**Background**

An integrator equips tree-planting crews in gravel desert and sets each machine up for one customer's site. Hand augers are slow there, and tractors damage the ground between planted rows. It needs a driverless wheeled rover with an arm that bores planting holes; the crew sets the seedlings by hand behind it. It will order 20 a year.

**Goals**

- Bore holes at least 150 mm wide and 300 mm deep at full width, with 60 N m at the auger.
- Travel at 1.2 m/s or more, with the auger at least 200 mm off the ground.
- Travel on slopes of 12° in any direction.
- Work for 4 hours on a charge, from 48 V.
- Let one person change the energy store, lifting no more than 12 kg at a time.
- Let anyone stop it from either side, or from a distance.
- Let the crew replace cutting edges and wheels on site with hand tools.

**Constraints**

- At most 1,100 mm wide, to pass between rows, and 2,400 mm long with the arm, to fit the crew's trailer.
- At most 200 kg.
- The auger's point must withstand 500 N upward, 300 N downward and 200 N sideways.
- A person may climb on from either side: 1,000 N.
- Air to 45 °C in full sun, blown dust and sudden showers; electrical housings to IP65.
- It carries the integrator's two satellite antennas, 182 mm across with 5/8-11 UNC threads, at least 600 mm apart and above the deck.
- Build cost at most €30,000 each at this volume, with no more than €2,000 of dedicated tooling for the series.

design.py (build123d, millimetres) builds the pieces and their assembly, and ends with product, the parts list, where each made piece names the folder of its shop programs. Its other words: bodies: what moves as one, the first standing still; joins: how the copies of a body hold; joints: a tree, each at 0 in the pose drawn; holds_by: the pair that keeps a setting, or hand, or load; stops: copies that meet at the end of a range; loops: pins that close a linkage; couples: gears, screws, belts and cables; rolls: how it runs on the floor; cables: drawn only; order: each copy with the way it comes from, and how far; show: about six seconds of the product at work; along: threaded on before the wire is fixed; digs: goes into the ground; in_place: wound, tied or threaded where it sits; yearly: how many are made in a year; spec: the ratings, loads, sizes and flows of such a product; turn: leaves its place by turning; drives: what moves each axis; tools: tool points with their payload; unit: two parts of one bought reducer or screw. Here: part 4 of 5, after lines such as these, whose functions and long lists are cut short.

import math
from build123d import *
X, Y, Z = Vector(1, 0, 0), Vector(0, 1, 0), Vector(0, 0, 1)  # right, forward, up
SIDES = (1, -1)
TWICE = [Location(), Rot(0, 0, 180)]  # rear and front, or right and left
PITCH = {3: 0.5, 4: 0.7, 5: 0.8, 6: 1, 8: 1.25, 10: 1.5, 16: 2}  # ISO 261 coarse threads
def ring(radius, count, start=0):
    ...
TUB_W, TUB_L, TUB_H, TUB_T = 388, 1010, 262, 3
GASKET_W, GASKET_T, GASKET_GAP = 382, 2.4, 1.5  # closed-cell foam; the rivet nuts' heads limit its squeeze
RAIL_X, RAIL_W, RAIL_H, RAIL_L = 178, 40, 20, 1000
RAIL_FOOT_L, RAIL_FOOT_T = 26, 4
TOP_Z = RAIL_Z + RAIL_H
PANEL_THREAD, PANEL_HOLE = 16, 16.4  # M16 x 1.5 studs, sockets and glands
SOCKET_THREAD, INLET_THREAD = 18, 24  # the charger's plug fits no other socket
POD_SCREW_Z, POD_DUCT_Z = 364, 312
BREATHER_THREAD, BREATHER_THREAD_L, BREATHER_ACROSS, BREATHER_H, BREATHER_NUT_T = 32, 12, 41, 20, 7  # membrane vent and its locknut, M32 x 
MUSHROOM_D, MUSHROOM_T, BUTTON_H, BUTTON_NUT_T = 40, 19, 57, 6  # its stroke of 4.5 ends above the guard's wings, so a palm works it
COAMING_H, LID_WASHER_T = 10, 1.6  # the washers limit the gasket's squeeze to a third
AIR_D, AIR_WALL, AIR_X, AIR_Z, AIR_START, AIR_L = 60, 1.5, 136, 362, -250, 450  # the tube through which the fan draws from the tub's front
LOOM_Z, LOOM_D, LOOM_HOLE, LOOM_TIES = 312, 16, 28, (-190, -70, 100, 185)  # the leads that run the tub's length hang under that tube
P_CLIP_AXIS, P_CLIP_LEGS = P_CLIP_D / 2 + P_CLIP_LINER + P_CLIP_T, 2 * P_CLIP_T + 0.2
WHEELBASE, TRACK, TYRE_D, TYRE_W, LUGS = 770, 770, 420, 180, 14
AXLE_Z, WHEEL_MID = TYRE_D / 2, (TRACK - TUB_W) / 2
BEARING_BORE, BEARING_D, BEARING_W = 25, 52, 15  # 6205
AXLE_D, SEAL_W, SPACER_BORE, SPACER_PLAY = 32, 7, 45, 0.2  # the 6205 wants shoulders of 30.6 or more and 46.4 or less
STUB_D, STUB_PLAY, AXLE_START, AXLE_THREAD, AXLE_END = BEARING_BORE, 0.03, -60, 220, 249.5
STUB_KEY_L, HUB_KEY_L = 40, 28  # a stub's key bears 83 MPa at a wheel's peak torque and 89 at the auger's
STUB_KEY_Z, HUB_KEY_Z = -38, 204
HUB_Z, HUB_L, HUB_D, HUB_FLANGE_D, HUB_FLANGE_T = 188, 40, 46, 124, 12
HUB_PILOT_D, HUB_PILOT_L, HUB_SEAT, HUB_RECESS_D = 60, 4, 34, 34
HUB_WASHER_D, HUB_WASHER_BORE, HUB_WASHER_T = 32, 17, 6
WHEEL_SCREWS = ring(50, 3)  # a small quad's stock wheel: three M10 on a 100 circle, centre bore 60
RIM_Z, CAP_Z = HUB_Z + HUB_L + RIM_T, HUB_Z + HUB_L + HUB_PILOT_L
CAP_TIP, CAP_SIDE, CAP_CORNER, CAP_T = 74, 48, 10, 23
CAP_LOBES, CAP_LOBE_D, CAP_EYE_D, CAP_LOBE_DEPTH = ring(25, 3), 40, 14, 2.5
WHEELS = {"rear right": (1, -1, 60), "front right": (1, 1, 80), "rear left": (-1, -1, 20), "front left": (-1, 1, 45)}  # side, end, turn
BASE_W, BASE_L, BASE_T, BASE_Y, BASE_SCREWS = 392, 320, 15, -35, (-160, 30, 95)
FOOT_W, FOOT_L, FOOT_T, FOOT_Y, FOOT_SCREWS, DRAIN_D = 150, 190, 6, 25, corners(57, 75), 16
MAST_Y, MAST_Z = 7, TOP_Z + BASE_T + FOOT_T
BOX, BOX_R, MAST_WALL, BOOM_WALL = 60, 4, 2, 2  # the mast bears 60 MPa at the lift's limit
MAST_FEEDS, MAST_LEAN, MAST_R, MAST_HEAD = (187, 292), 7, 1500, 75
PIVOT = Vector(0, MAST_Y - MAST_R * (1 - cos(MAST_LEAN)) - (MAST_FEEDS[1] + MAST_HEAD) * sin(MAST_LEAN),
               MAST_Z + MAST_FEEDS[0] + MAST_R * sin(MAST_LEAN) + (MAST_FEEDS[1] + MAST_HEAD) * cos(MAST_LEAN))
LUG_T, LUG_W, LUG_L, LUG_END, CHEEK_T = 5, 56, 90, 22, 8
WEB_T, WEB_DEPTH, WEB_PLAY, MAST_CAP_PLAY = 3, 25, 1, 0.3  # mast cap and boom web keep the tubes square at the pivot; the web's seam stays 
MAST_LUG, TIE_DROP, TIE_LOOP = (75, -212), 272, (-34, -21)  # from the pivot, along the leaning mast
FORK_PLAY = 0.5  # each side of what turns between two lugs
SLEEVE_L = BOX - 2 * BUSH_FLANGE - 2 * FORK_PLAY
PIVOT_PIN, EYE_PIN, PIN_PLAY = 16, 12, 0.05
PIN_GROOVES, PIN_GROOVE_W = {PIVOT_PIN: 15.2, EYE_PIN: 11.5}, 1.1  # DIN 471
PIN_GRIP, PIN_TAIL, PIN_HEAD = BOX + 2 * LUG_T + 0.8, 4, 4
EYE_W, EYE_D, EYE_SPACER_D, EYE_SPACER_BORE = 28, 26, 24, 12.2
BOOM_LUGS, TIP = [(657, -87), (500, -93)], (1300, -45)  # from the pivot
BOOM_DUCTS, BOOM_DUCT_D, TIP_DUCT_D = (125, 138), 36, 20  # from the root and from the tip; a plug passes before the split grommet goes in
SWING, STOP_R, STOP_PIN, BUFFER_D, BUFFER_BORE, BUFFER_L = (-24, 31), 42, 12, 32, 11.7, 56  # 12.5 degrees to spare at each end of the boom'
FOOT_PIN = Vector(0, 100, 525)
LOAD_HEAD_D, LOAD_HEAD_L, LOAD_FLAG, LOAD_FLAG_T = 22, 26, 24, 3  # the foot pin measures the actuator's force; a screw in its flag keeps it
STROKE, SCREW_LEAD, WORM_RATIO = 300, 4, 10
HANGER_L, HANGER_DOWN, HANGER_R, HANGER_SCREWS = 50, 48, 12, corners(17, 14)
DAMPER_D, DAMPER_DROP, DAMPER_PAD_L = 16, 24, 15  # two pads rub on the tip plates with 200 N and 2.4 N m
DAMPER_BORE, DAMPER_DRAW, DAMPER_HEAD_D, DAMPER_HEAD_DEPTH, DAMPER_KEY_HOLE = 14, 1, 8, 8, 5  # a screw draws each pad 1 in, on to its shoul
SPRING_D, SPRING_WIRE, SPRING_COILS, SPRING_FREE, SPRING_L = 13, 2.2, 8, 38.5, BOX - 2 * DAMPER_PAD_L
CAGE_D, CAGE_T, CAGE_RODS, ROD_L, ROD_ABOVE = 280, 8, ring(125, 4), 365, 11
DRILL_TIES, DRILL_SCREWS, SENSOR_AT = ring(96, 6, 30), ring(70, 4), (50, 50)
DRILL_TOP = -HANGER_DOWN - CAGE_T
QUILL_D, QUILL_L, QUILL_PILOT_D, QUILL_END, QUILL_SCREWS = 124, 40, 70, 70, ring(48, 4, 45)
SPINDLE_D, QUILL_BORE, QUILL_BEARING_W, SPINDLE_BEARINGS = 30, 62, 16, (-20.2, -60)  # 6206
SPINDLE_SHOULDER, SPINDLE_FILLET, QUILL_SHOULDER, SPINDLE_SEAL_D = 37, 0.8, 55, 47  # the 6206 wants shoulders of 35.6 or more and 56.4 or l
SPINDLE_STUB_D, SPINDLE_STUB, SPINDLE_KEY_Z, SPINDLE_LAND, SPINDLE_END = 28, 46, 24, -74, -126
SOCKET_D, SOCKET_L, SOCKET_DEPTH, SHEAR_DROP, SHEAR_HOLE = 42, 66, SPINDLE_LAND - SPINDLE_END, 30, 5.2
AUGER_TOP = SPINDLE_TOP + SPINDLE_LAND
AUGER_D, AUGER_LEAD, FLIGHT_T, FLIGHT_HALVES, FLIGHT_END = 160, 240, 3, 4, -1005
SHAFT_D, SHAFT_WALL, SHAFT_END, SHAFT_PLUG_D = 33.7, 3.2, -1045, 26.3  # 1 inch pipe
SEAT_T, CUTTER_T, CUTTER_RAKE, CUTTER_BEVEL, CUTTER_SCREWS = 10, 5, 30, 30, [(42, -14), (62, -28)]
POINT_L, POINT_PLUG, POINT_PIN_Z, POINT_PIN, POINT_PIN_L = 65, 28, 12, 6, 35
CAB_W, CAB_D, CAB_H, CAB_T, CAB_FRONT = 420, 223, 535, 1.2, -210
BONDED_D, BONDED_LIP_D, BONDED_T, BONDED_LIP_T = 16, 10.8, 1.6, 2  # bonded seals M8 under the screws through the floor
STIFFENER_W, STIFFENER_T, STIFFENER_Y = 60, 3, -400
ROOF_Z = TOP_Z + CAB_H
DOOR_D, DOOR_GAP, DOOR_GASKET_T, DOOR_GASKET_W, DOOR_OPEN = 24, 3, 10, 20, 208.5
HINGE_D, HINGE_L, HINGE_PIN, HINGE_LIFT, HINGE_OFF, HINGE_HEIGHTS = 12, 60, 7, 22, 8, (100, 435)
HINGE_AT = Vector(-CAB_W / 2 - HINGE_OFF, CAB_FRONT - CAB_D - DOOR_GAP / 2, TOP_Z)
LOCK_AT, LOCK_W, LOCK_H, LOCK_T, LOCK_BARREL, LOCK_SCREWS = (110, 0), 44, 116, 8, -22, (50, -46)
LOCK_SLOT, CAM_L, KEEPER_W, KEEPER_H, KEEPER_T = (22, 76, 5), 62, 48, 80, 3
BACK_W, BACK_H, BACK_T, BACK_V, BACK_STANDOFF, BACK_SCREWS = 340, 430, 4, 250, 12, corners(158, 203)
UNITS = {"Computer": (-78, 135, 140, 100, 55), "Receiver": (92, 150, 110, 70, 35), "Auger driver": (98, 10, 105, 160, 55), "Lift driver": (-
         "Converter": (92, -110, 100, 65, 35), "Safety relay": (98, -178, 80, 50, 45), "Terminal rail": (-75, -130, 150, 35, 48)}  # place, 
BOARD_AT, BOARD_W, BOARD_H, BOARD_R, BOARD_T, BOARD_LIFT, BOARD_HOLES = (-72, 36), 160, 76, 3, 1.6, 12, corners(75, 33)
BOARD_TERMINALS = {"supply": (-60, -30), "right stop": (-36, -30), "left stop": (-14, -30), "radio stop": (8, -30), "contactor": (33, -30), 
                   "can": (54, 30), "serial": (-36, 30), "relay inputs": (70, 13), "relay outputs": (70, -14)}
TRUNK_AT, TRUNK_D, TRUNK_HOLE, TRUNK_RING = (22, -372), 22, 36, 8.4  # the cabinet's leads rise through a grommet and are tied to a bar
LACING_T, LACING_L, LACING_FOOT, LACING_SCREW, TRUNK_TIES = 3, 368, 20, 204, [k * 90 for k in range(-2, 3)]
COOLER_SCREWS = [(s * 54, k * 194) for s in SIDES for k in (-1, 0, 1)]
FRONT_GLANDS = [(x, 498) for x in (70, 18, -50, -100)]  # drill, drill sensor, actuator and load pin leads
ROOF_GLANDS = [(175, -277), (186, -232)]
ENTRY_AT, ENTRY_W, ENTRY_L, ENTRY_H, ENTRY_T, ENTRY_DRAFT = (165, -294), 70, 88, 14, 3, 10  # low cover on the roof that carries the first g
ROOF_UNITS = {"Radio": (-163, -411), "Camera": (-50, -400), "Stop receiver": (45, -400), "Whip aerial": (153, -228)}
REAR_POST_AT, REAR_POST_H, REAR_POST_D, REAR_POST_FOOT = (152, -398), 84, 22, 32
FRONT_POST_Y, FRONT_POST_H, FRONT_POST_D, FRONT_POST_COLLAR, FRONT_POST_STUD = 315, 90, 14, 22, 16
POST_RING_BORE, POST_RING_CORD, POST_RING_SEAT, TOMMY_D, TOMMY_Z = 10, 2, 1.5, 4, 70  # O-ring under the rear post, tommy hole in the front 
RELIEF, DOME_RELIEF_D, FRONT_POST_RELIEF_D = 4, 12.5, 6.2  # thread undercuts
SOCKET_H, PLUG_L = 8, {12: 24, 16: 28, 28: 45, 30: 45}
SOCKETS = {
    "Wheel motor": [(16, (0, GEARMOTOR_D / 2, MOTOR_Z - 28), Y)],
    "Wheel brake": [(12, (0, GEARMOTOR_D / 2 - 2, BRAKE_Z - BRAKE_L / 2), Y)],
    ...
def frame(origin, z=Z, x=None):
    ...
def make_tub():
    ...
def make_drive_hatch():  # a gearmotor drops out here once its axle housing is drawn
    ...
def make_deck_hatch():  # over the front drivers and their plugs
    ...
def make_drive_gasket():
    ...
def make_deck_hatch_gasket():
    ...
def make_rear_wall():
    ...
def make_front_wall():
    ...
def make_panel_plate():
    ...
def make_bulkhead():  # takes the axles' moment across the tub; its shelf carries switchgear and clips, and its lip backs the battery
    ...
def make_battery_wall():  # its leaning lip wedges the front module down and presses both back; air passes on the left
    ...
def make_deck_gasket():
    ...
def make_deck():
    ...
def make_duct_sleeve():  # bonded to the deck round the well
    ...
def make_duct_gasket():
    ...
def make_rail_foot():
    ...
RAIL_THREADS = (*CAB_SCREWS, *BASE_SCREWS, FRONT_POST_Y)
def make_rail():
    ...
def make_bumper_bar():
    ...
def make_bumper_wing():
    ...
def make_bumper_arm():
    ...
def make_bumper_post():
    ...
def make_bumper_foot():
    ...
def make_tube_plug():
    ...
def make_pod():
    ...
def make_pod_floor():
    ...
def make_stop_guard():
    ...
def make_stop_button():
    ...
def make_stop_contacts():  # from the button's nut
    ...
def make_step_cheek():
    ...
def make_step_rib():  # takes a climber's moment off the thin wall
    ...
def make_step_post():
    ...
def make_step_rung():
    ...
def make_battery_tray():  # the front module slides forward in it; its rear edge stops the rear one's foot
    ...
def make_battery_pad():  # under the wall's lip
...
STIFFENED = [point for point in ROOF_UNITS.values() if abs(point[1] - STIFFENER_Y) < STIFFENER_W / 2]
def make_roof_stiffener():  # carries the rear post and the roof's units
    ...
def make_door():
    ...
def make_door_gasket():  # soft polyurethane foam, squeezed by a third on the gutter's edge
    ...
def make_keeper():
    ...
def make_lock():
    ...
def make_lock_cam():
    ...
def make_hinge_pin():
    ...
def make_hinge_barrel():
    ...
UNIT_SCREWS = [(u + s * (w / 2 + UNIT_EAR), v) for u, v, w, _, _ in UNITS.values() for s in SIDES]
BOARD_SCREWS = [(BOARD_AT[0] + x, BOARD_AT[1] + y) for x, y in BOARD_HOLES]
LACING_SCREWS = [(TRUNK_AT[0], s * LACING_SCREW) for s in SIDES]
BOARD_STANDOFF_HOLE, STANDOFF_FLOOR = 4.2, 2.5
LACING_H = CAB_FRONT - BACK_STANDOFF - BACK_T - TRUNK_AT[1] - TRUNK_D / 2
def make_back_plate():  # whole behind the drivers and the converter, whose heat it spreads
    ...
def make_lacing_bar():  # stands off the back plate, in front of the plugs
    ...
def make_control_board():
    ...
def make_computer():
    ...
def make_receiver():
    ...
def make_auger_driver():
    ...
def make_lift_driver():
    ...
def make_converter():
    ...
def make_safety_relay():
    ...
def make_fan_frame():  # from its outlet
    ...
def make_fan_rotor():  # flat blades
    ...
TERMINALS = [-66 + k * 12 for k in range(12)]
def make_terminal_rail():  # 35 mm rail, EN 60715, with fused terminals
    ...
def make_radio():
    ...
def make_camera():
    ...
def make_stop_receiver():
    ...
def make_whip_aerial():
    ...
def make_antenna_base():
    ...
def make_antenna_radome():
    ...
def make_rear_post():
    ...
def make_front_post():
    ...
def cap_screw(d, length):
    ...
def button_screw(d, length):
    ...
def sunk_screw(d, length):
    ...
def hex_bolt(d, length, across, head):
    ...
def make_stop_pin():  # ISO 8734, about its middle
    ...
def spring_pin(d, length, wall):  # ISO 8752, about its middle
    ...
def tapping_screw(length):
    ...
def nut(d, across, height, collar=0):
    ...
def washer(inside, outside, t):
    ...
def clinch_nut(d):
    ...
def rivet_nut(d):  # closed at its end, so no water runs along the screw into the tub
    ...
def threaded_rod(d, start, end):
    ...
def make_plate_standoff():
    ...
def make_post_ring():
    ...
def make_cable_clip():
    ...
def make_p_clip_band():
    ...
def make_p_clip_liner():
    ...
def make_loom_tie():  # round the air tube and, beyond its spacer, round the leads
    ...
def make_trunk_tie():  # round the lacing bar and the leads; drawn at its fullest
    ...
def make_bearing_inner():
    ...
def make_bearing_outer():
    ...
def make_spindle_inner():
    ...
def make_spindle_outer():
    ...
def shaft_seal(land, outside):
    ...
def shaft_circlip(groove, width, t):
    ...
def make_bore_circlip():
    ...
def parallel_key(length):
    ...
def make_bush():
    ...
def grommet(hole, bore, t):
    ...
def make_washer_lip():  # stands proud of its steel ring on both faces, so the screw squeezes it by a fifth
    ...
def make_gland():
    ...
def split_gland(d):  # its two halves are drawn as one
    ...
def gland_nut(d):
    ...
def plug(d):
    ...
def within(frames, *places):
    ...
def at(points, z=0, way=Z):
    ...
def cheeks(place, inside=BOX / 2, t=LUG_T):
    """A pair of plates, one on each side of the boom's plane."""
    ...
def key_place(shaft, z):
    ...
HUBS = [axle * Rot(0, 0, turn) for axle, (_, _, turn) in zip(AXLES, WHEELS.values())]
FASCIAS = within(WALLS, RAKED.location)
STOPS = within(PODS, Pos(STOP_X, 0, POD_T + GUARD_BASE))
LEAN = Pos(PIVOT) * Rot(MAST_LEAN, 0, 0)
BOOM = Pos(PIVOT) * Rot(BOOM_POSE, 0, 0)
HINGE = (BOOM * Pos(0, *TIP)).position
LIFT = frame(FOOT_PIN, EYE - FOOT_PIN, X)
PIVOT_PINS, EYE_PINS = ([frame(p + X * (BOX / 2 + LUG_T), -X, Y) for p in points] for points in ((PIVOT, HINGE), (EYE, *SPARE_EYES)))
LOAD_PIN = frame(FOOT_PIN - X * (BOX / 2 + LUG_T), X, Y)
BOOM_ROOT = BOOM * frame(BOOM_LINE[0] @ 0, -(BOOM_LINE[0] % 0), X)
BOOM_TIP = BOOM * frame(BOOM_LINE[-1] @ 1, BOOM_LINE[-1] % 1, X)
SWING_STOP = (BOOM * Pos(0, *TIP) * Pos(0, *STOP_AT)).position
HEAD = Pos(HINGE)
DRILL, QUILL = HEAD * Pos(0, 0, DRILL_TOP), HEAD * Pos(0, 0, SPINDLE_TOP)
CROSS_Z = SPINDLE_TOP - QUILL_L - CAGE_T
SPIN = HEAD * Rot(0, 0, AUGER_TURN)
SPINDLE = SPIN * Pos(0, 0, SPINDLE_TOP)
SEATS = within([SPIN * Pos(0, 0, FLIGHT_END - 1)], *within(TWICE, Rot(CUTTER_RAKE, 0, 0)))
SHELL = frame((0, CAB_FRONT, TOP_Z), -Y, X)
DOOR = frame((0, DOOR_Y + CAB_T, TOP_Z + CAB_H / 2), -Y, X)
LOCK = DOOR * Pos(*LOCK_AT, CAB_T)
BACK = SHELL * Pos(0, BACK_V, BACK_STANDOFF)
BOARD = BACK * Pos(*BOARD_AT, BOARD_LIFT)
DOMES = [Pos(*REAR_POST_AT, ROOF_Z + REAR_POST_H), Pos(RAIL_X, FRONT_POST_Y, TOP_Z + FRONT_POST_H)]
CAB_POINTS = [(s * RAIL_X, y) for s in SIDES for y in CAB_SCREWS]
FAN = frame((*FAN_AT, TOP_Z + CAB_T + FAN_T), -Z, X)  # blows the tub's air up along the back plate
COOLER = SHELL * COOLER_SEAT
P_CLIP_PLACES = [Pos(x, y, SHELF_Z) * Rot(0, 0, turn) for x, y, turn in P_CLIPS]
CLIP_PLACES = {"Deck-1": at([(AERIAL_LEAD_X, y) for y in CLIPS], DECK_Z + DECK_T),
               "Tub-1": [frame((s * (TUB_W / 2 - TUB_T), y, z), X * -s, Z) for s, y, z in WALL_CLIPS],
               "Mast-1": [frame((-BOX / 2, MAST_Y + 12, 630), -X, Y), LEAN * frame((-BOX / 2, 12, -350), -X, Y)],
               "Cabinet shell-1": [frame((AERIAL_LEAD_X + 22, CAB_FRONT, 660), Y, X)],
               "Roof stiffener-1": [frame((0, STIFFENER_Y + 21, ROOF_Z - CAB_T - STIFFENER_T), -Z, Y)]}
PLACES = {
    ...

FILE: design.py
    "Stub key": [*within(HUBS, key_place(STUB_D, STUB_KEY_Z)), SPINDLE * key_place(SPINDLE_STUB_D, SPINDLE_KEY_Z)],
    "Hub key": within(HUBS, key_place(BEARING_BORE, HUB_KEY_Z)),
    "Hub": within(HUBS, Pos(0, 0, HUB_Z)),
    "Hub washer": within(HUBS, Pos(0, 0, HUB_Z + HUB_SEAT)),
    "Hub nut": within(HUBS, Pos(0, 0, HUB_Z + HUB_SEAT + HUB_WASHER_T)),
    "Rim": within(HUBS, Pos(0, 0, WHEEL_MID)),
    "Tyre": [frame((side * TRACK / 2, end * WHEELBASE / 2, AXLE_Z), X * -end, Y) for side, end, _ in WHEELS.values()],
    "Wheel screw": within(HUBS, *at(WHEEL_SCREWS, RIM_Z)),
    "Wheel centre": within(HUBS, Pos(0, 0, CAP_Z)),
    "Centre screw": within(HUBS, *at(CAP_LOBES, CAP_Z + CAP_T)),

    "Base plate": [Pos(0, BASE_Y, TOP_Z)],
    "Base screw": at([(x, y + BASE_Y) for x, y in BASE_HOLES], TOP_Z + BASE_T),

    "Mast foot": [Pos(0, FOOT_Y, MAST_Z - FOOT_T)],
    "Mast screw": at([(x, y + FOOT_Y) for x, y in FOOT_SCREWS], MAST_Z),
    "Mast": [Pos(0, MAST_Y, MAST_Z)],
    "Gusset": cheeks(Pos(FOOT_PIN)),
    "Mast cheek": cheeks(LEAN, BOX / 2 - MAST_WALL - CHEEK_T, CHEEK_T),
    "Mast cap": [LEAN * Pos(0, 0, -MAST_HEAD)],
    "Pivot sleeve": [frame(PIVOT - X * SLEEVE_L / 2, X)],
    "Lug": [*cheeks(LEAN * Pos(0, *MAST_LUG) * Rot(90, 0, 0)), *[p for point in BOOM_LUGS for p in cheeks(BOOM * Pos(0, *point))]],
    "Cable tie": [LEAN * Pos(0, 0, -TIE_DROP)],
    "Bush": [frame(p + X * s * SLEEVE_L / 2, X * s) for p in (PIVOT, HINGE) for s in SIDES],
    "Boom": [BOOM],
    "Root plate": cheeks(BOOM),
    "Tip plate": cheeks(BOOM * Pos(0, *TIP)),
    "Boom web": [BOOM_ROOT * Pos(0, -WEB_PLAY / 2, -WEB_DEPTH - WEB_T)],
    "Boom plug": [BOOM_ROOT],
    "Tip plug": [BOOM_TIP],
    "Tip grommet": [BOOM_TIP * Pos(0, 0, BOOM_WALL)],
    "Boom grommet": within([BOOM], *BOOM_HOLES),
    "Pivot pin": PIVOT_PINS,
    "Pivot circlip": within(PIVOT_PINS, Pos(0, 0, PIN_GRIP + 0.05)),
    "Eye pin": EYE_PINS,
    "Load pin": [LOAD_PIN],
    "Flag screw": [LOAD_PIN * frame((-LOAD_FLAG, 0, -LOAD_FLAG_T), -Z)],
    "Eye circlip": within([LOAD_PIN, *EYE_PINS], Pos(0, 0, PIN_GRIP + 0.05)),
    "Eye spacer": [frame(p + X * s * (EYE_W + FORK_PLAY) / 2, X * s) for p in (FOOT_PIN, EYE) for s in SIDES],
    **{f"Actuator {part}": [LIFT] for part in ("gearbox", "tube", "motor", "cap", "armature", "screw")},
    "Actuator rod": [LIFT * Pos(0, 0, LIFT_L)],

    "Hanger": [HEAD],
    "Stop pin": [frame(SWING_STOP, X, Y)],
    "Stop buffer": [frame(SWING_STOP - X * BUFFER_L / 2, X, Y)],
    "Damper spring": [frame(HINGE - Z * DAMPER_DROP - X * SPRING_L / 2, X)],
    **{name: [frame(HINGE - Z * DAMPER_DROP + X * s * SPRING_L / 2, X * s)] for name, s in zip(("Damper pad", "Tapped pad"), SIDES)},
    "Draw screw": [frame(HINGE - Z * DAMPER_DROP + X * (BOX / 2 - DAMPER_HEAD_DEPTH + DAMPER_DRAW), X)],
    "Hanger screw": within([DRILL], *at(HANGER_SCREWS, 0, -Z)),
    "Cage plate": [DRILL],
    "Drill screw": within([DRILL], *at(DRILL_SCREWS, CAGE_T)),
    **{name: [DRILL] for name in ("Drill motor cap", "Drill motor frame", "Drill stator", "Drill rotor")},
    "Drill reducer": [QUILL],
    "Drill carrier": [SPINDLE],
    "Spindle housing": [QUILL],
    "Spindle seal": [QUILL * Pos(0, 0, 2 - QUILL_END)],
    "Spindle": [SPINDLE],
    **{f"Spindle {part} ring": [QUILL * Pos(0, 0, z) for z in SPINDLE_BEARINGS] for part in ("inner", "outer")},
    "Spindle spacer": [QUILL * Pos(0, 0, SPINDLE_BEARINGS[1] + QUILL_BEARING_W)],
    "Cage cross": [HEAD * Pos(0, 0, CROSS_Z)],
    "Cross screw": within([HEAD], *at(QUILL_SCREWS, CROSS_Z, -Z)),
    "Cage rod": within([DRILL], *at(CAGE_RODS, CAGE_T + ROD_ABOVE)),
    "Cage nut": within([HEAD], *at(CAGE_RODS, DRILL_TOP, -Z), *at(CAGE_RODS, CROSS_Z + CAGE_T), *at(CAGE_RODS, DRILL_TOP + CAGE_T), *at(CAGE_RODS, CROSS_Z, -Z)),
    "Auger socket": [SPIN * Pos(0, 0, AUGER_TOP)],
    "Shear bolt": [SPIN * frame((SOCKET_D / 2, 0, AUGER_TOP - SHEAR_DROP), X)],
    "Shear nut": [SPIN * frame((-SOCKET_D / 2, 0, AUGER_TOP - SHEAR_DROP), -X)],
    "Auger shaft": [SPIN * Pos(0, 0, SHAFT_END)],
    "Flight": [SPIN * Pos(0, 0, FLIGHT_END + k * AUGER_LEAD / 2) * Rot(0, 0, 180 * (k + start)) for k in range(FLIGHT_HALVES) for start in (0, 1)],
    "Cutter seat": SEATS,
    "Cutter": within(SEATS, Pos(0, 0, -CUTTER_T)),
    "Cutter screw": within(SEATS, *at(CUTTER_SCREWS, -CUTTER_T, -Z)),
    "Pilot point": [SPIN * Pos(0, 0, SHAFT_END)],
    "Point pin": [SPIN * frame((0, 0, SHAFT_END + POINT_PIN_Z), X, Y)],

    "Cabinet shell": [SHELL],
    "Cabinet floor": [Pos(0, CAB_MID, TOP_Z)],
    "Cabinet roof": [Pos(0, CAB_MID, ROOF_Z - CAB_T)],
    "Roof stiffener": [Pos(0, STIFFENER_Y, ROOF_Z - CAB_T - STIFFENER_T)],
    "Keeper": [SHELL * Pos(CAB_W / 2 - 4 - KEEPER_W / 2, CAB_H / 2 + LOCK_AT[1] + LOCK_BARREL, CAB_D - CAB_T - KEEPER_T)],
    **{name: [Pos(HINGE_AT + Z * up) for up in HINGE_HEIGHTS] for name in ("Hinge pin", "Hinge barrel")},
    "Plate standoff": within([SHELL], *at(BACK_STANDOFFS)),
    **{name: at(CAB_POINTS, TOP_Z + CAB_T) for name in ("Cabinet washer", "Washer lip")},
    "Cabinet screw": at(CAB_POINTS, TOP_Z + CAB_T + BONDED_T),
    "Back plate": [BACK],
    "Plate screw": within([BACK], *at(BACK_SCREWS, BACK_T)),
    **{name: [BACK * Pos(*size[:2], BACK_T)] for name, size in UNITS.items()},
    "Unit screw": within([BACK], *at(UNIT_SCREWS, BACK_T + 2)),
    "Board standoff": within([BACK], *at(BOARD_SCREWS)),
    "Control board": [BOARD],
    "Board screw": within([BOARD], *at(BOARD_HOLES, BOARD_T)),
    **{name: [FAN] for name in ("Fan frame", "Fan rotor")},
    "Fan screw": at(FAN_SCREWS, FAN.position.Z),
    "Heat exchanger": [COOLER],
    "Exchanger gasket": [COOLER * Pos(0, 0, (GASKET_GAP - GASKET_T) / 2)],
    "Exchanger screw": within([COOLER], *at(COOLER_SCREWS, -CAB_T, -Z)),
    "Lacing bar": [BACK * frame((TRUNK_AT[0], 0, BACK_T + LACING_H), -Z, X)],
    "Lacing screw": within([BACK], *at(LACING_SCREWS, BACK_T + LACING_T)),
    "Trunk tie": [Pos(*TRUNK_AT, TOP_Z + BACK_V + v) for v in TRUNK_TIES],
    "Trunk grommet": [Pos(*TRUNK_AT, TOP_Z + CAB_T)],
    "Entry cover": [Pos(*ENTRY_AT, ROOF_Z)],
    "Gland": within(TWICE, frame((TUB_W / 2, 0, POD_DUCT_Z), X)),
    "Split gland": [*at(ROOF_GLANDS[:1], ROOF_Z + ENTRY_H), *at(ROOF_GLANDS[1:], ROOF_Z), *within([SHELL], *at(FRONT_GLANDS[1:], 0, -Z))],
    "Split gland nut": [*at(ROOF_GLANDS[:1], ROOF_Z + ENTRY_H - ENTRY_T, -Z), *at(ROOF_GLANDS[1:], ROOF_Z - CAB_T, -Z), *within([SHELL], *at(FRONT_GLANDS[1:], CAB_T))],
    "Drill gland": within([SHELL], *at(FRONT_GLANDS[:1], 0, -Z)),
    "Drill gland nut": within([SHELL], *at(FRONT_GLANDS[:1], CAB_T)),
    **{name: [Pos(*point, ROOF_Z)] for name, point in ROOF_UNITS.items()},
    "Cabinet nut": [frame((*p, ROOF_Z - CAB_T - STIFFENER_T * (p in STIFFENED)), -Z, X) for p in ROOF_UNITS.values()],
    "Rear post": [Pos(*REAR_POST_AT, ROOF_Z)],
    "Post ring": at([REAR_POST_AT], ROOF_Z + POST_RING_SEAT / 2),
    "Rear post screw": at([REAR_POST_AT], ROOF_Z - CAB_T - STIFFENER_T, -Z),
    "Front post": [Pos(RAIL_X, FRONT_POST_Y, TOP_Z)],
    "Antenna base": DOMES,
    "Antenna radome": DOMES,
    "Door": [DOOR],
    "Door gasket": [DOOR * Pos(0, 0, -DOOR_GASKET_T)],
    "Lock": [LOCK],
    "Lock cam": [LOCK * Pos(0, LOCK_BARREL, 0)],
    "Lock nut": within([LOCK], *at([(0, v) for v in LOCK_SCREWS], -CAB_T, -Z)),
    "Lock screw": within([LOCK], *at([(0, v) for v in LOCK_SCREWS], 3)),
}
PLUGS = {d: [(name, place * frame(Vector(point) + way * SOCKET_H, way)) for name in SOCKETS for place in PLACES[name] for size, point,
             way in SOCKETS[name] if size == d] for d in PLUG_L}
PLUG_NAMES = {12: "Signal plug", 16: "Power plug", 28: "Auger plug", 30: "Battery plug"}
PLACES.update({name: [place for _, place in PLUGS[d]] for d, name in PLUG_NAMES.items()})


def placed(name, piece):
    return [place * piece for place in PLACES[name]]


if __name__ == "__main__":
    assembly = Compound(children=[
        *placed("Tub", make_tub()),  # Tub
        *placed("Rear wall", make_rear_wall()),  # Rear wall
        *placed("Front wall", make_front_wall()),  # Front wall
        *placed("Bulkhead", make_bulkhead()),  # Bulkhead
        *placed("Battery wall", make_battery_wall()),  # Battery wall
        *placed("Rivet nut", rivet_nut(8)),  # Rivet nut
        *placed("Cover nut", rivet_nut(6)),  # Cover nut
        *placed("Drive hatch", make_drive_hatch()),  # Drive hatch
        *placed("Drive gasket", make_drive_gasket()),  # Drive gasket
        *placed("Deck hatch", make_deck_hatch()),  # Deck hatch
        *placed("Deck hatch gasket", make_deck_hatch_gasket()),  # Deck hatch gasket
        *placed("Cover screw", button_screw(6, 20)),  # Cover screw
        *placed("Bumper nut", clinch_nut(6)),  # Bumper nut
        *placed("Bumper foot", make_bumper_foot()),  # Bumper foot
        *placed("Bumper arm", make_bumper_arm()),  # Bumper arm
        *placed("Bumper bar", make_bumper_bar()),  # Bumper bar
        *placed("Bumper post", make_bumper_post()),  # Bumper post
        *placed("Bumper wing", make_bumper_wing()),  # Bumper wing
        *placed("Tube plug", make_tube_plug()),  # Tube plug
        *placed("Bumper screw", button_screw(6, 12)),  # Bumper screw
        *placed("Panel plate", make_panel_plate()),  # Panel plate
        *placed("Panel socket", make_panel_socket()),  # Panel socket
        *placed("Socket cap", socket_cap(SOCKET_THREAD)),  # Socket cap
        *placed("Charging inlet", make_charging_inlet()),  # Charging inlet
        *placed("Inlet cap", socket_cap(INLET_THREAD)),  # Inlet cap
        *placed("Reset button", make_reset_button()),  # Reset button
        *placed("Isolator", make_isolator()),  # Isolator
        *placed("Light bar", make_light_bar()),  # Light bar
        *placed("Tail lamp", make_tail_lamp()),  # Tail lamp
        *placed("Panel nut", nut(PANEL_THREAD, 24, 8)),  # Panel nut
        *placed("Pod", make_pod()),  # Pod
        *placed("Pod floor", make_pod_floor()),  # Pod floor
        *placed("Pod nut", clinch_nut(5)),  # Pod nut
        *placed("Pod screw", button_screw(5, 16)),  # Pod screw
        *placed("Pod gland nut", nut(PANEL_THREAD, 24, 8)),  # Pod gland nut
        *placed("Pressure vent", make_pressure_vent()),  # Pressure vent
        *placed("Vent nut", nut(BREATHER_THREAD, BREATHER_ACROSS, BREATHER_NUT_T)),  # Vent nut
        *placed("Stop guard", make_stop_guard()),  # Stop guard
        *placed("Stop button", make_stop_button()),  # Stop button
        *placed("Stop button nut", washer(22, 29, BUTTON_NUT_T)),  # Stop button nut
        *placed("Stop contacts", make_stop_contacts()),  # Stop contacts
        *placed("Step cheek", make_step_cheek()),  # Step cheek
        *placed("Step post", make_step_post()),  # Step post
        *placed("Step rung", make_step_rung()),  # Step rung
        *placed("Step rib", make_step_rib()),  # Step rib
        *placed("Rung screw", button_screw(6, 20)),  # Rung screw
        *placed("Post screw", button_screw(5, 16)),  # Post screw
        *placed("Step screw", button_screw(5, 16)),  # Step screw
        *placed("Battery tray", make_battery_tray()),  # Battery tray
        *placed("Battery pad", make_battery_pad()),  # Battery pad
        *placed("Battery", make_battery()),  # Battery
        *placed("Battery coaming", make_battery_coaming()),  # Battery coaming
        *placed("Battery gasket", make_battery_gasket()),  # Battery gasket
        *placed("Battery hatch", make_battery_hatch()),  # Battery hatch
        *placed("Lid pad", make_lid_pad()),  # Lid pad
        *placed("Lid washer", washer(6.4, 12, LID_WASHER_T)),  # Lid washer
        *placed("Lid screw", button_screw(6, 12)),  # Lid screw
        *placed("Fuse holder", make_fuse_holder()),  # Fuse holder
        *placed("Contactor", make_contactor()),  # Contactor
        *placed("Busbar", make_busbar()),  # Busbar
        *placed("Tapping screw", tapping_screw(13)),  # Tapping screw
        *placed("P-clip band", make_p_clip_band()),  # P-clip band
        *placed("P-clip liner", make_p_clip_liner()),  # P-clip liner
        *placed("Air tube", make_air_tube()),  # Air tube
        *placed("Fan hood", make_fan_hood()),  # Fan hood
        *placed("Loom tie", make_loom_tie()),  # Loom tie
        *placed("Loom grommet", grommet(LOOM_HOLE, LOOM_D, TUB_T)),  # Loom grommet
        *placed("Deck gasket", make_deck_gasket()),  # Deck gasket
        *placed("Deck", make_deck()),  # Deck
        *placed("Duct sleeve", make_duct_sleeve()),  # Duct sleeve
        *placed("Duct gasket", make_duct_gasket()),  # Duct gasket
        *placed("Cable clip", make_cable_clip()),  # Cable clip
        *placed("Rail foot", make_rail_foot()),  # Rail foot
        *placed("Rail", make_rail()),  # Rail
        *placed("Rail screw", sunk_screw(8, 45)),  # Rail screw
        *placed("Axle housing", make_axle_housing()),  # Axle housing
        *placed("Axle pad", make_axle_pad()),  # Axle pad
        *placed("Housing screw", cap_screw(8, 30)),  # Housing screw
        *placed("Motor plate", make_motor_plate()),  # Motor plate
        *placed("Gearbox screw", sunk_screw(6, 20)),  # Gearbox screw
        *placed("Wheel gearbox", make_wheel_gearbox()),  # Wheel gearbox
        *placed("Wheel motor", make_wheel_motor()),  # Wheel motor
        *placed("Wheel stator", make_wheel_stator()),  # Wheel stator
        *placed("Wheel rotor", make_wheel_rotor()),  # Wheel rotor
        *placed("Wheel brake", make_wheel_brake()),  # Wheel brake
        *placed("Wheel encoder", make_wheel_encoder()),  # Wheel encoder
        *placed("Wheel driver", make_wheel_driver()),  # Wheel driver
        *placed("Wheel carrier", make_wheel_carrier()),  # Wheel carrier
        *placed("Driver screw", button_screw(5, 10)),  # Driver screw
        *placed("Axle", make_axle()),  # Axle
        *placed("Bearing inner ring", make_bearing_inner()),  # Bearing inner ring
        *placed("Bearing outer ring", make_bearing_outer()),  # Bearing outer ring
        *placed("Bearing spacer", make_bearing_spacer()),  # Bearing spacer
        *placed("Bore circlip", make_bore_circlip()),  # Bore circlip
        *placed("Axle seal", shaft_seal(AXLE_D, BEARING_D)),  # Axle seal
        *placed("Seal sleeve", make_seal_sleeve()),  # Seal sleeve
        *placed("Stub key", parallel_key(STUB_KEY_L)),  # Stub key
        *placed("Hub key", parallel_key(HUB_KEY_L)),  # Hub key
        *placed("Hub", make_hub()),  # Hub
        *placed("Hub washer", make_hub_washer()),  # Hub washer
        *placed("Hub nut", nut(16, 24, 14.8, 4.8)),  # Hub nut
        *placed("Rim", make_rim()),  # Rim
        *placed("Tyre", make_tyre()),  # Tyre
        *placed("Wheel screw", button_screw(10, 16)),  # Wheel screw
        *placed("Wheel centre", make_wheel_centre()),  # Wheel centre
        *placed("Centre screw", button_screw(5, 30)),  # Centre screw
        *placed("Base plate", make_base_plate()),  # Base plate
        *placed("Base screw", cap_screw(8, 30)),  # Base screw
        *placed("Mast foot", make_mast_foot()),  # Mast foot
        *placed("Mast screw", cap_screw(10, 20)),  # Mast screw
        *placed("Mast", make_mast()),  # Mast
        *placed("Gusset", make_gusset()),  # Gusset
        *placed("Mast cheek", make_mast_cheek()),  # Mast cheek
        *placed("Mast cap", make_mast_cap()),  # Mast cap
        *placed("Pivot sleeve", make_pivot_sleeve()),  # Pivot sleeve
        *placed("Lug", make_lug()),  # Lug
        *placed("Cable tie", make_cable_tie()),  # Cable tie
        *placed("Bush", make_bush()),  # Bush
        *placed("Boom", make_boom()),  # Boom
        *placed("Root plate", make_root_plate()),  # Root plate
        *placed("Tip plate", make_tip_plate()),  # Tip plate
        *placed("Boom web", make_boom_web()),  # Boom web
        *placed("Boom plug", make_boom_plug()),  # Boom plug
        *placed("Tip plug", make_tip_plug()),  # Tip plug
        *placed("Boom grommet", grommet(BOOM_DUCT_D, 21, BOOM_WALL)),  # Boom grommet
        *placed("Tip grommet", grommet(TIP_DUCT_D, 5.2, BOOM_WALL)),  # Tip grommet
        *placed("Pivot pin", make_pivot_pin()),  # Pivot pin
        *placed("Pivot circlip", shaft_circlip(PIN_GROOVES[PIVOT_PIN], 2.2, 1)),  # Pivot circlip
        *placed("Eye pin", make_eye_pin()),  # Eye pin
        *placed("Load pin", make_load_pin()),  # Load pin
        *placed("Flag screw", button_screw(5, 10)),  # Flag screw
        *placed("Eye circlip", shaft_circlip(PIN_GROOVES[EYE_PIN], 1.8, 1)),  # Eye circlip
        *placed("Eye spacer", make_eye_spacer()),  # Eye spacer
        *placed("Actuator gearbox", make_actuator_gearbox()),  # Actuator gearbox
        *placed("Actuator tube", make_actuator_tube()),  # Actuator tube
        *placed("Actuator motor", make_actuator_motor()),  # Actuator motor
        *placed("Actuator cap", make_actuator_cap()),  # Actuator cap
        *placed("Actuator armature", make_actuator_armature()),  # Actuator armature
        *placed("Actuator screw", make_actuator_screw()),  # Actuator screw
        *placed("Actuator rod", make_actuator_rod()),  # Actuator rod
        *placed("Hanger", make_hanger()),  # Hanger
        *placed("Stop pin", make_stop_pin()),  # Stop pin
        *placed("Stop buffer", washer(BUFFER_BORE, BUFFER_D, BUFFER_L)),  # Stop buffer
        *placed("Damper spring", make_damper_spring()),  # Damper spring
        *placed("Damper pad", make_damper_pad()),  # Damper pad
        *placed("Tapped pad", make_tapped_pad()),  # Tapped pad
        *placed("Draw screw", cap_screw(4, 45)),  # Draw screw
        *placed("Hanger screw", sunk_screw(8, 25)),  # Hanger screw
        *placed("Cage plate", make_cage_plate()),  # Cage plate
        *placed("Drill screw", cap_screw(8, 20)),  # Drill screw
        *placed("Drill motor cap", make_drill_motor_cap()),  # Drill motor cap
        *placed("Drill motor frame", make_drill_motor_frame()),  # Drill motor frame
        *placed("Drill stator", make_drill_stator()),  # Drill stator
        *placed("Drill rotor", make_drill_rotor()),  # Drill rotor
        *placed("Drill reducer", make_drill_reducer()),  # Drill reducer
        *placed("Drill carrier", make_drill_carrier()),  # Drill carrier
        *placed("Spindle housing", make_spindle_housing()),  # Spindle housing
        *placed("Spindle seal", shaft_seal(SPINDLE_D - 0.02, SPINDLE_SEAL_D)),  # Spindle seal
        *placed("Spindle", make_spindle()),  # Spindle
        *placed("Spindle inner ring", make_spindle_inner()),  # Spindle inner ring
        *placed("Spindle outer ring", make_spindle_outer()),  # Spindle outer ring
        *placed("Spindle spacer", make_spindle_spacer()),  # Spindle spacer
        *placed("Cage cross", make_cage_cross()),  # Cage cross
        *placed("Cross screw", cap_screw(8, 60)),  # Cross screw
        *placed("Cage rod", threaded_rod(10, -ROD_L, 0)),  # Cage rod
        *placed("Cage nut", nut(10, 16, 8.4)),  # Cage nut
        *placed("Auger socket", make_auger_socket()),  # Auger socket
        *placed("Shear bolt", hex_bolt(5, 50, 8, 3.5)),  # Shear bolt
        *placed("Shear nut", nut(5, 8, 4.7, 1.5)),  # Shear nut
        *placed("Auger shaft", make_auger_shaft()),  # Auger shaft
        *placed("Flight", make_flight()),  # Flight
        *placed("Cutter seat", make_cutter_seat()),  # Cutter seat
        *placed("Cutter", make_cutter()),  # Cutter
        *placed("Cutter screw", button_screw(6, 12)),  # Cutter screw
        *placed("Pilot point", make_pilot_point()),  # Pilot point
        *placed("Point pin", spring_pin(POINT_PIN, POINT_PIN_L, 1.2)),  # Point pin
        *placed("Cabinet shell", make_cabinet_shell()),  # Cabinet shell
        *placed("Cabinet floor", make_cabinet_floor()),  # Cabinet floor
        *placed("Cabinet roof", make_cabinet_roof()),  # Cabinet roof
        *placed("Roof stiffener", make_roof_stiffener()),  # Roof stiffener
        *placed("Keeper", make_keeper()),  # Keeper
        *placed("Hinge pin", make_hinge_pin()),  # Hinge pin
        *placed("Hinge barrel", make_hinge_barrel()),  # Hinge barrel
        *placed("Plate standoff", make_plate_standoff()),  # Plate standoff
        *placed("Cabinet washer", washer(BONDED_LIP_D, BONDED_D, BONDED_T)),  # Cabinet washer
        *placed("Washer lip", make_washer_lip()),  # Washer lip
        *placed("Cabinet screw", cap_screw(8, 20)),  # Cabinet screw
        *placed("Back plate", make_back_plate()),  # Back plate
        *placed("Plate screw", button_screw(6, 12)),  # Plate screw
        *placed("Computer", make_computer()),  # Computer
        *placed("Receiver", make_receiver()),  # Receiver
        *placed("Auger driver", make_auger_driver()),  # Auger driver
        *placed("Lift driver", make_lift_driver()),  # Lift driver
        *placed("Converter", make_converter()),  # Converter
        *placed("Safety relay", make_safety_relay()),  # Safety relay
        *placed("Terminal rail", make_terminal_rail()),  # Terminal rail
        *placed("Unit screw", button_screw(4, 8)),  # Unit screw
        *placed("Board standoff", washer(3, BOARD_STANDOFF_HOLE, BOARD_LIFT)),  # Board standoff
        *placed("Control board", make_control_board()),  # Control board
        *placed("Board screw", button_screw(3, 6)),  # Board screw
        *placed("Fan frame", make_fan_frame()),  # Fan frame
        *placed("Fan rotor", make_fan_rotor()),  # Fan rotor
        *placed("Fan screw", tapping_screw(38)),  # Fan screw
        *placed("Heat exchanger", make_heat_exchanger()),  # Heat exchanger
        *placed("Exchanger gasket", make_exchanger_gasket()),  # Exchanger gasket
        *placed("Exchanger screw", button_screw(5, 10)),  # Exchanger screw
        *placed("Lacing bar", make_lacing_bar()),  # Lacing bar
        *placed("Lacing screw", button_screw(4, 8)),  # Lacing screw
        *placed("Trunk tie", make_trunk_tie()),  # Trunk tie
        *placed("Trunk grommet", grommet(TRUNK_HOLE, TRUNK_D, CAB_T)),  # Trunk grommet
        *placed("Entry cover", make_entry_cover()),  # Entry cover
        *placed("Gland", make_gland()),  # Gland
        *placed("Split gland", split_gland(20)),  # Split gland
        *placed("Split gland nut", gland_nut(20)),  # Split gland nut
        *placed("Drill gland", split_gland(40)),  # Drill gland
        *placed("Drill gland nut", gland_nut(40)),  # Drill gland nut
        *placed("Radio", make_radio()),  # Radio
        *placed("Camera", make_camera()),  # Camera
        *placed("Stop receiver", make_stop_receiver()),  # Stop receiver
        *placed("Whip aerial", make_whip_aerial()),  # Whip aerial
        *placed("Cabinet nut", nut(PANEL_THREAD, 24, 8)),  # Cabinet nut
        *placed("Rear post", make_rear_post()),  # Rear post
        *placed("Post ring", make_post_ring()),  # Post ring
        *placed("Rear post screw", button_screw(8, 20)),  # Rear post screw
        *placed("Front post", make_front_post()),  # Front post

        *placed("Antenna base", make_antenna_base()),  # Antenna base
        *placed("Antenna radome", make_antenna_radome()),  # Antenna radome
        *placed("Door", make_door()),  # Door
        *placed("Door gasket", make_door_gasket()),  # Door gasket
        *placed("Lock", make_lock()),  # Lock
        *placed("Lock cam", make_lock_cam()),  # Lock cam
        *placed("Lock nut", clinch_nut(4)),  # Lock nut
        *placed("Lock screw", button_screw(4, 8)),  # Lock screw
        *placed("Signal plug", plug(12)),  # Signal plug
        *placed("Power plug", plug(16)),  # Power plug
        *placed("Auger plug", plug(28)),  # Auger plug
        *placed("Battery plug", plug(30)),  # Battery plug
    ])


# ---------------------------------------------------------------- names of copies, steps and leads
def each(name, start=0, end=None):
    return [f"{name}-{k + 1}" for k in range(len(PLACES[name]))][start:end]


def every(*names):
    return [copy for name in names for copy in each(name)]


def share(names, k, parts):
    """The k-th of so many equal parts of each piece's copies."""
    return [copy for name in names for n in [len(PLACES[name]) // parts] for copy in each(name, k * n, (k + 1) * n)]


def of_wheel(k, *names):
    return share(names, k, len(WHEELS))


def of_half(k, *names):
    return share(names, k, 2)


def plugs_of(*units):
    return [f"{name}-{k + 1}" for d, name in PLUG_NAMES.items() for k, (unit, _) in enumerate(PLUGS[d]) if unit in units]


def place_of(copy):
    name, _, number = copy.rpartition("-")
    return PLACES[name][int(number) - 1]


def toward(place, way):
    return (place * Pos(way)).position - place.position


def put(copies, way=Z, travel=30, then=()):
    """Steps for copies that each come along `way` in their own axes; `then`: the further moves on the way out."""
    steps = {}
    for copy in every(copies) if isinstance(copies, str) else copies:
        steps.setdefault(tuple(round(v, 5) + 0 for v in toward(place_of(copy), way)), []).append(copy)
    return [{"put": names, **({"path": [Vector(direction) * travel, *then]} if then else {"from": direction, "travel": travel})} for direction, names in steps.items()]


def bring(copies, way, travel):
    return {"put": copies, "from": way, "travel": travel}


def group(name, first, *steps):
    return {"group": name, "steps": [{"put": first}, *steps]}


def join(kind, copies, hosts):
    """Joins the copies, in equal runs, to the hosts."""
    return [[copy, hosts[k * len(hosts) // len(copies)], kind] for k, copy in enumerate(copies)]


def lead(d, *way, finish="black rubber", bend=4):
    """A cable round its corners, with bends of so many diameters. A body's name stands before the corners that it carries."""
    body, points = "chassis", []
    for item in way:
        if isinstance(item, str):
            body = item
        else:
            points.append((body, Vector(item)))
    legs = [b - a for (_, a), (_, b) in zip(points, points[1:])]
    wants = [0, *[bend * d * math.tan(math.radians(a.get_angle(b)) / 2) for a, b in zip(legs, legs[1:])], 0]
    room = [min(1, 0.96 * leg.length / (wants[k] + wants[k + 1] or 1)) for k, leg in enumerate(legs)]
    through = [[*points[0], legs[0].normalized()]]
    for k in range(1, len(legs)):
        (body, corner), reach = points[k], wants[k] * min(room[k - 1], room[k])
        ends = [(legs[k - 1].normalized(), -reach), (legs[k].normalized(), reach)]
        through += [[body, corner + along * step, along] for along, step in ends[reach < 0.5:]]
    return {"d": d, "finish": finish, "through": [*through, [*points[-1], legs[-1].normalized()]]}


def spot(place, *point):
    return (place * Pos(*point)).position


def port(name, k=0, copy=0, out=0):
    """The back of a unit's k-th plug, or a point so far out from it."""
    d, point, way = SOCKETS[name][k]
    return spot(PLACES[name][copy], Vector(point) + way * (SOCKET_H + PLUG_L[d] + out))


def terminal(k, row=0):
    return spot(PLACES["Terminal rail"][0], TERMINALS[k], 22 * row, UNITS["Terminal rail"][4])


def header(name):
    return spot(BOARD, *BOARD_TERMINALS[name], BOARD_T + 12)


def before(point, lane=-360):
    """In the cabinet, leads run in front of the units."""
    return Vector(point.X, lane, point.Z)


def patch(d, a, b, lane=-345):
    return lead(d, a, before(a, lane), before(b, lane), b)


def strand(k, z):
    """The k-th place round the cabinet's trunk of leads; its middle is the last."""
    return Vector(*TRUNK_AT, z) + Vector(*[*ring(TRUNK_RING, 12), (0, 0)][k])


def branch(k, end, way=1):
    """Out of the trunk between two ties, to its end on a unit. way: 1 if the lead comes up the trunk, -1 if down."""
    levels = [TOP_Z + 32, *[TOP_Z + BACK_V + (a + b) / 2 for a, b in zip(TRUNK_TIES, TRUNK_TIES[1:])]]
    z = max((z for z in levels if way * (end.Z - z) > -10), key=lambda z: way * z)
    return strand(k, z), before(end, strand(k, z).Y), end


def riser(k, z, end):
    """Up from height z in the tub, through the floor's grommet and along the trunk."""
    return strand(k, z), *branch(k, end)


def from_roof(k, point, end):
    """Down from a unit's stud and along the trunk."""
    return (*point, ROOF_Z - STUD_L), (*point, ROOF_Z - 45), strand(k, ROOF_Z - 80), *branch(k, end, -1)


def loom(k, *ys):
    """Along the k-th place in the loom under the air tube: front right and front left supply, right stop, CAN, lamp."""
    u, v = [(-3.6, 2), (3.6, 2), (0, -4.5), (4.6, -3.6), (-4.3, -3.3)][k]
    return [(AIR_X + u, y, LOOM_Z + v) for y in ys]


def through(clip, u, v, way, reach=18):
    """Straight through a clip, at a place in its loop."""
    return [spot(clip, u, s * way * reach, v) for s in (-1, 1)]


def p_clip(k, u=0, v=0, way=1):
    return through(P_CLIP_PLACES[k], u, v + P_CLIP_AXIS, way)


def clip(host, k, way=1):
    return through(CLIP_PLACES[host][k], 0, RAIL_FOOT_T, way)


def dropper(point, end):
    """Down from the roof to its end in the cabinet."""
    return (*point, ROOF_Z - 55), before(end, -380) + Z * 45, before(end, -380), end


def inward(wall, point, reach, up=0):
    """From behind a stud in an end wall into the tub."""
    return [spot(FASCIAS[wall], point[0], point[1] + up, TUB_T - STUD_L - depth) for depth in (0, reach)]


def gear(name, point, *steps):
    """A terminal of the switchgear, and points so far from it."""
    return [spot(PLACES[name][0], Vector(point) + step) for step in (Z * 0, *steps)]


def plugged(name, k=0, copy=0, out=30):
    """Straight out of a plug."""
    return [port(name, k, copy), port(name, k, copy, out)]


def through_boom(x):
    """In at the root's grommet and along the boom's middle."""
    middle = [BOOM_LINE[k] @ t + X * x for k, t in ((1, 0), (1, 0.5), (1, 1), (3, 0.5))]
    return "boom", spot(BOOM * BOOM_HOLES[0], x, 0, 50), spot(BOOM * BOOM_HOLES[0], x, 0, -BOX / 2 - 6), *[spot(BOOM, p) for p in middle]


def to_front_gland(k, start, out, place):
    """From a unit up the trunk, and out over its top."""
    gland = spot(SHELL, *FRONT_GLANDS[k], 0)
    return *branch(place, start, -1)[::-1], strand(place, gland.Z - 42), before(gland, -330), gland + Y * out


def stop_lead(k, *way):
    side = SIDES[k]
    return lead(5, spot(STOPS[k], -11, 0, -38), (side * 250, 0, POD_DUCT_Z), (side * 158, 0, POD_DUCT_Z), *way)


def made(folder, material, finish, **more):
    return {"folder": folder, "material": material, "finish": finish, **more}


def bought(name, finish, grams, material, *threads, **more):
    return {"bought": name, "finish": finish, "grams": grams, "material": material, **({"threads": list(threads)} if threads else {}), **more}


def standard(name, finish="zinc steel"):
    return {"bought": name, "finish": finish}


def thread(male, d, pitch, start, end):
    return {"male": male, "d": d, "pitch": pitch, "from": start, "to": end}


def tapped_in(d, points, start, end):
    return [thread(False, d, PITCH[d], (*p, start), (*p, end)) for p in points]


def ports(name):
    return [thread(False, d, 1, Vector(point) + way * SOCKET_H, point) for d, point, way in SOCKETS[name]]


def stud_thread(x=0, length=-STUD_L):
    return thread(True, PANEL_THREAD, 1.5, (x, 0, 0), (x, 0, length))


def hinge(name, on, moves, point, axis, **more):
    return {"name": name, "type": "hinge", "on": on, "moves": moves, "at": point, "axis": axis, **more}


def lift_angle(boom_angle):
    way = lug_at(boom_angle) - FOOT_PIN
    return math.degrees(math.atan2(way.Z, way.Y))


STEEL, STRONG_STEEL, SHEET_STEEL, ALLOY, SHEET_ALLOY = "mild steel S235", "structural steel S355", "steel DC01", "aluminium 6061-T6", "aluminium 5052-H32"
WHITE, DARK, BLACK, GREY = "white paint", "#2a2a30 paint", "black paint", "#c5c7c0 paint"
GEARMOTOR = "brushless servo motor 48 V 500 W with planetary gearbox 40 to 1, hollow shaft 25, spring-applied brake 24 V 1.8 N m, encoder"
DRILL_MOTOR = "brushless motor 48 V 1000 W with Hall sensors and planetary gearbox 25 to 1, 250 N m shock torque, hollow shaft 28"
ACTUATOR = "electric linear actuator 48 V 150 W, worm gearbox and lead screw, 2500 N, 20 mm/s, stroke 300, end switches, position sensor"
WHEEL = "wheel with tubeless lug tyre 16 x 7.5-8 on a pressed steel quad rim, 3 x M10 on 100, centre bore 60"
STOP_BUTTON = "emergency stop switch, orange mushroom head 40, 57 high, for a 22 mm hole, twist release, 2 NC in a sealed block, IP65"
ANTENNA = "GNSS survey antenna, 182 mm dome, 5/8-11 UNC"
FAN_UNIT, SPINDLE_BEARING = "axial fan 80 x 80 x 25 with finger guard, 24 V 6 W, 100 m3/h, 110 Pa", "deep groove ball bearing 6206-2RS, 30 x 62 x 16"
BONDED_SEAL, P_CLIP = "bonded seal M8, steel ring with EPDM lip", "P-clip 10 mm, band 12 wide, rubber-lined steel, M5"
FLUSH_LOCK, WELD_HINGE = "flush cabinet lock 116 x 44 with cam 62 and gasket, detent at both ends", "weld-on bullet hinge 12 x 60"
GEARMOTOR_PARTS = ("Wheel gearbox", "Wheel carrier", "Wheel motor", "Wheel stator", "Wheel rotor", "Wheel brake", "Wheel encoder")
DRILL_PARTS = ("Drill motor cap", "Drill motor frame", "Drill stator", "Drill rotor", "Drill reducer", "Drill carrier")
ACTUATOR_PARTS = [name for name in PLACES if name.startswith("Actuator")]
OUTWARD = [X * side for side, _, _ in WHEELS.values()]
LIFT_WAY = toward(LIFT, Z)
LIFT_RANGE = LIFT_SHUT - LIFT_L, LIFT_SHUT + STROKE - LIFT_L
DIG, RAISE = round(LIFT_RANGE[0] + 4), round(LIFT_RANGE[1] - 30)
LOCK_AXIS = spot(LOCK, 0, LOCK_BARREL, 0)
CLIP_HOSTS = [host for host, places in CLIP_PLACES.items() for _ in places]
DECK_CLIPS, TUB_CLIPS, MAST_CLIPS, SHELL_CLIPS, ROOF_CLIPS = ([copy for copy, on in zip(each("Cable clip"), CLIP_HOSTS) if on == host] for host in CLIP_PLACES)
DRILL_GLAND = spot(SHELL, *FRONT_GLANDS[0], 0)

product = {
    "name": "Desert tree-planting rover with auger boom",
    "yearly": 20,
    "pieces": {
        "Tub": made("tub", SHEET_ALLOY, DARK),
        "Rear wall": made("rear_wall", SHEET_ALLOY, DARK),
        "Front wall": made("front_wall", SHEET_ALLOY, DARK),
        "Bulkhead": made("bulkhead", SHEET_ALLOY, DARK),
        "Battery wall": made("battery_wall", SHEET_ALLOY, DARK),
        "Battery hatch": made("battery_hatch", SHEET_ALLOY, WHITE),
        "Battery coaming": made("battery_coaming", ALLOY, WHITE),
        "Drive hatch": made("drive_hatch", SHEET_ALLOY, DARK),
        "Battery gasket": made("battery_gasket", "foam", "black foam"),
        "Drive gasket": made("drive_gasket", "foam", "black foam"),
        "Deck hatch": made("deck_hatch", SHEET_ALLOY, WHITE),
        "Deck hatch gasket": made("deck_hatch_gasket", "foam", "black foam"),
        "Bumper foot": made("bumper_foot", STEEL, BLACK),
        "Bumper arm": made("bumper_arm", STEEL, BLACK),
        "Bumper bar": made("bumper_bar", STEEL, BLACK),
        "Bumper post": made("bumper_post", STEEL, BLACK),
        "Bumper wing": made("bumper_wing", STEEL, BLACK),
        "Panel plate": made("panel_plate", SHEET_ALLOY, "#6a6c72 paint"),
        "Pod": made("pod", SHEET_ALLOY, WHITE),
        "Pod floor": made("pod_floor", SHEET_ALLOY, WHITE),
        "Stop guard": made("stop_guard", "PA12", "#f0741e paint"),
        "Step cheek": made("step_cheek", ALLOY, DARK),
        "Step post": made("step_post", ALLOY, "#77777a paint"),
        "Step rung": made("step_rung", ALLOY, "aluminium"),
        "Step rib": made("step_rib", ALLOY, "aluminium"),
        "Battery tray": made("battery_tray", SHEET_ALLOY, DARK),
        "Battery pad": made("battery_pad", "foam", "black foam"),
        "Lid pad": made("lid_pad", "foam", "black foam"),
        "Air tube": made("air_tube", ALLOY, "aluminium"),
        "Fan hood": made("fan_hood", "PA12", "white plastic"),
        "Deck gasket": made("deck_gasket", "foam", "black foam"),
        "Deck": made("deck", SHEET_ALLOY, WHITE),
        "Duct sleeve": made("duct_sleeve", SHEET_ALLOY, "aluminium"),
        "Duct gasket": made("duct_gasket", "foam", "black foam"),
        "Rail foot": made("rail_foot", SHEET_ALLOY, "aluminium"),
        "Rail": made("rail", ALLOY, WHITE, threads=tapped_in(8, [(0, y) for y in RAIL_THREADS], RAIL_H, 0)),
        "Axle housing": made("axle_housing", ALLOY, BLACK),
        "Axle pad": made("axle_pad", ALLOY, DARK),
        "Motor plate": made("motor_plate", ALLOY, "aluminium"),
        "Axle": made("axle", "steel C45", "bright steel"),
        "Bearing spacer": made("bearing_spacer", ALLOY, "aluminium"),
        "Seal sleeve": made("seal_sleeve", "stainless steel 304", "stainless steel"),
        "Hub": made("hub", "aluminium 7075-T6", "aluminium"),
        "Hub washer": made("hub_washer", "steel C45", "zinc steel"),
        "Wheel centre": made("wheel_centre", "PA12", "#17a382 paint"),
        "Base plate": made("base_plate", ALLOY, WHITE),
        "Mast foot": made("mast_foot", STEEL, WHITE),
        "Mast": made("mast", STEEL, WHITE),
        "Gusset": made("gusset", STEEL, WHITE),
        "Mast cheek": made("mast_cheek", STEEL, WHITE),
        "Pivot sleeve": made("pivot_sleeve", STEEL, WHITE),
        "Lug": made("lug", STEEL, WHITE),
        "Boom": made("boom", STEEL, WHITE),
        "Root plate": made("root_plate", STEEL, WHITE),
        "Tip plate": made("tip_plate", STEEL, WHITE),
        "Tip plug": made("tip_plug", "PA12", "white plastic"),
        "Pivot pin": made("pivot_pin", "steel C45", "zinc steel"),
        "Eye pin": made("eye_pin", "steel C45", "zinc steel"),
        "Eye spacer": made("eye_spacer", "acetal (POM)", "black plastic"),
        "Hanger": made("hanger", ALLOY, BLACK),
        "Damper pad": made("damper_pad", "acetal (POM)", "black plastic"),
        "Tapped pad": made("tapped_pad", "acetal (POM)", "black plastic"),
        "Damper spring": made("damper_spring", "spring steel", "zinc steel"),
        "Cage plate": made("cage_plate", ALLOY, BLACK),
        "Cage cross": made("cage_cross", ALLOY, BLACK),
        "Spindle housing": made("spindle_housing", ALLOY, BLACK),
        "Spindle": made("spindle", "alloy steel 42CrMo4", "blackened steel"),
        "Spindle spacer": made("spindle_spacer", ALLOY, "aluminium"),
        "Auger socket": made("auger_socket", STEEL, BLACK),
        "Auger shaft": made("auger_shaft", STEEL, BLACK),
        "Flight": made("flight", STRONG_STEEL, BLACK),
        "Cutter seat": made("cutter_seat", STRONG_STEEL, BLACK),
        "Cutter": made("cutter", "stainless steel 420", "stainless steel"),
        "Pilot point": made("pilot_point", "alloy steel 42CrMo4", "blackened steel"),
        "Cabinet shell": made("cabinet_shell", SHEET_STEEL, GREY),
        "Cabinet floor": made("cabinet_floor", SHEET_STEEL, GREY),
        "Cabinet roof": made("cabinet_roof", SHEET_STEEL, GREY),
        "Roof stiffener": made("roof_stiffener", STEEL, GREY),
        "Keeper": made("keeper", STEEL, GREY),
        "Door": made("door", SHEET_STEEL, GREY),
        "Door gasket": made("door_gasket", "foam", "black foam"),
        "Back plate": made("back_plate", SHEET_ALLOY, "aluminium"),
        "Lacing bar": made("lacing_bar", SHEET_ALLOY, "aluminium"),
        "Exchanger gasket": made("exchanger_gasket", "foam", "black foam"),
        "Entry cover": made("entry_cover", "PA12", GREY),
        "Control board": made("control_board", "FR4", "green"),
        "Rear post": made("rear_post", ALLOY, "aluminium"),
        "Front post": made("front_post", ALLOY, "aluminium", threads=[thread(True, 8, PITCH[8], (0, 0, -RELIEF), (0, 0, -FRONT_POST_STUD))]),
        "Mast cap": made("mast_cap", STEEL, WHITE),
        "Boom web": made("boom_web", STEEL, WHITE),

        "Tyre": bought(WHEEL, "black rubber", 3700, "rubber NR"),
        "Rim": bought(WHEEL, "#303034 paint", 1800, STEEL),
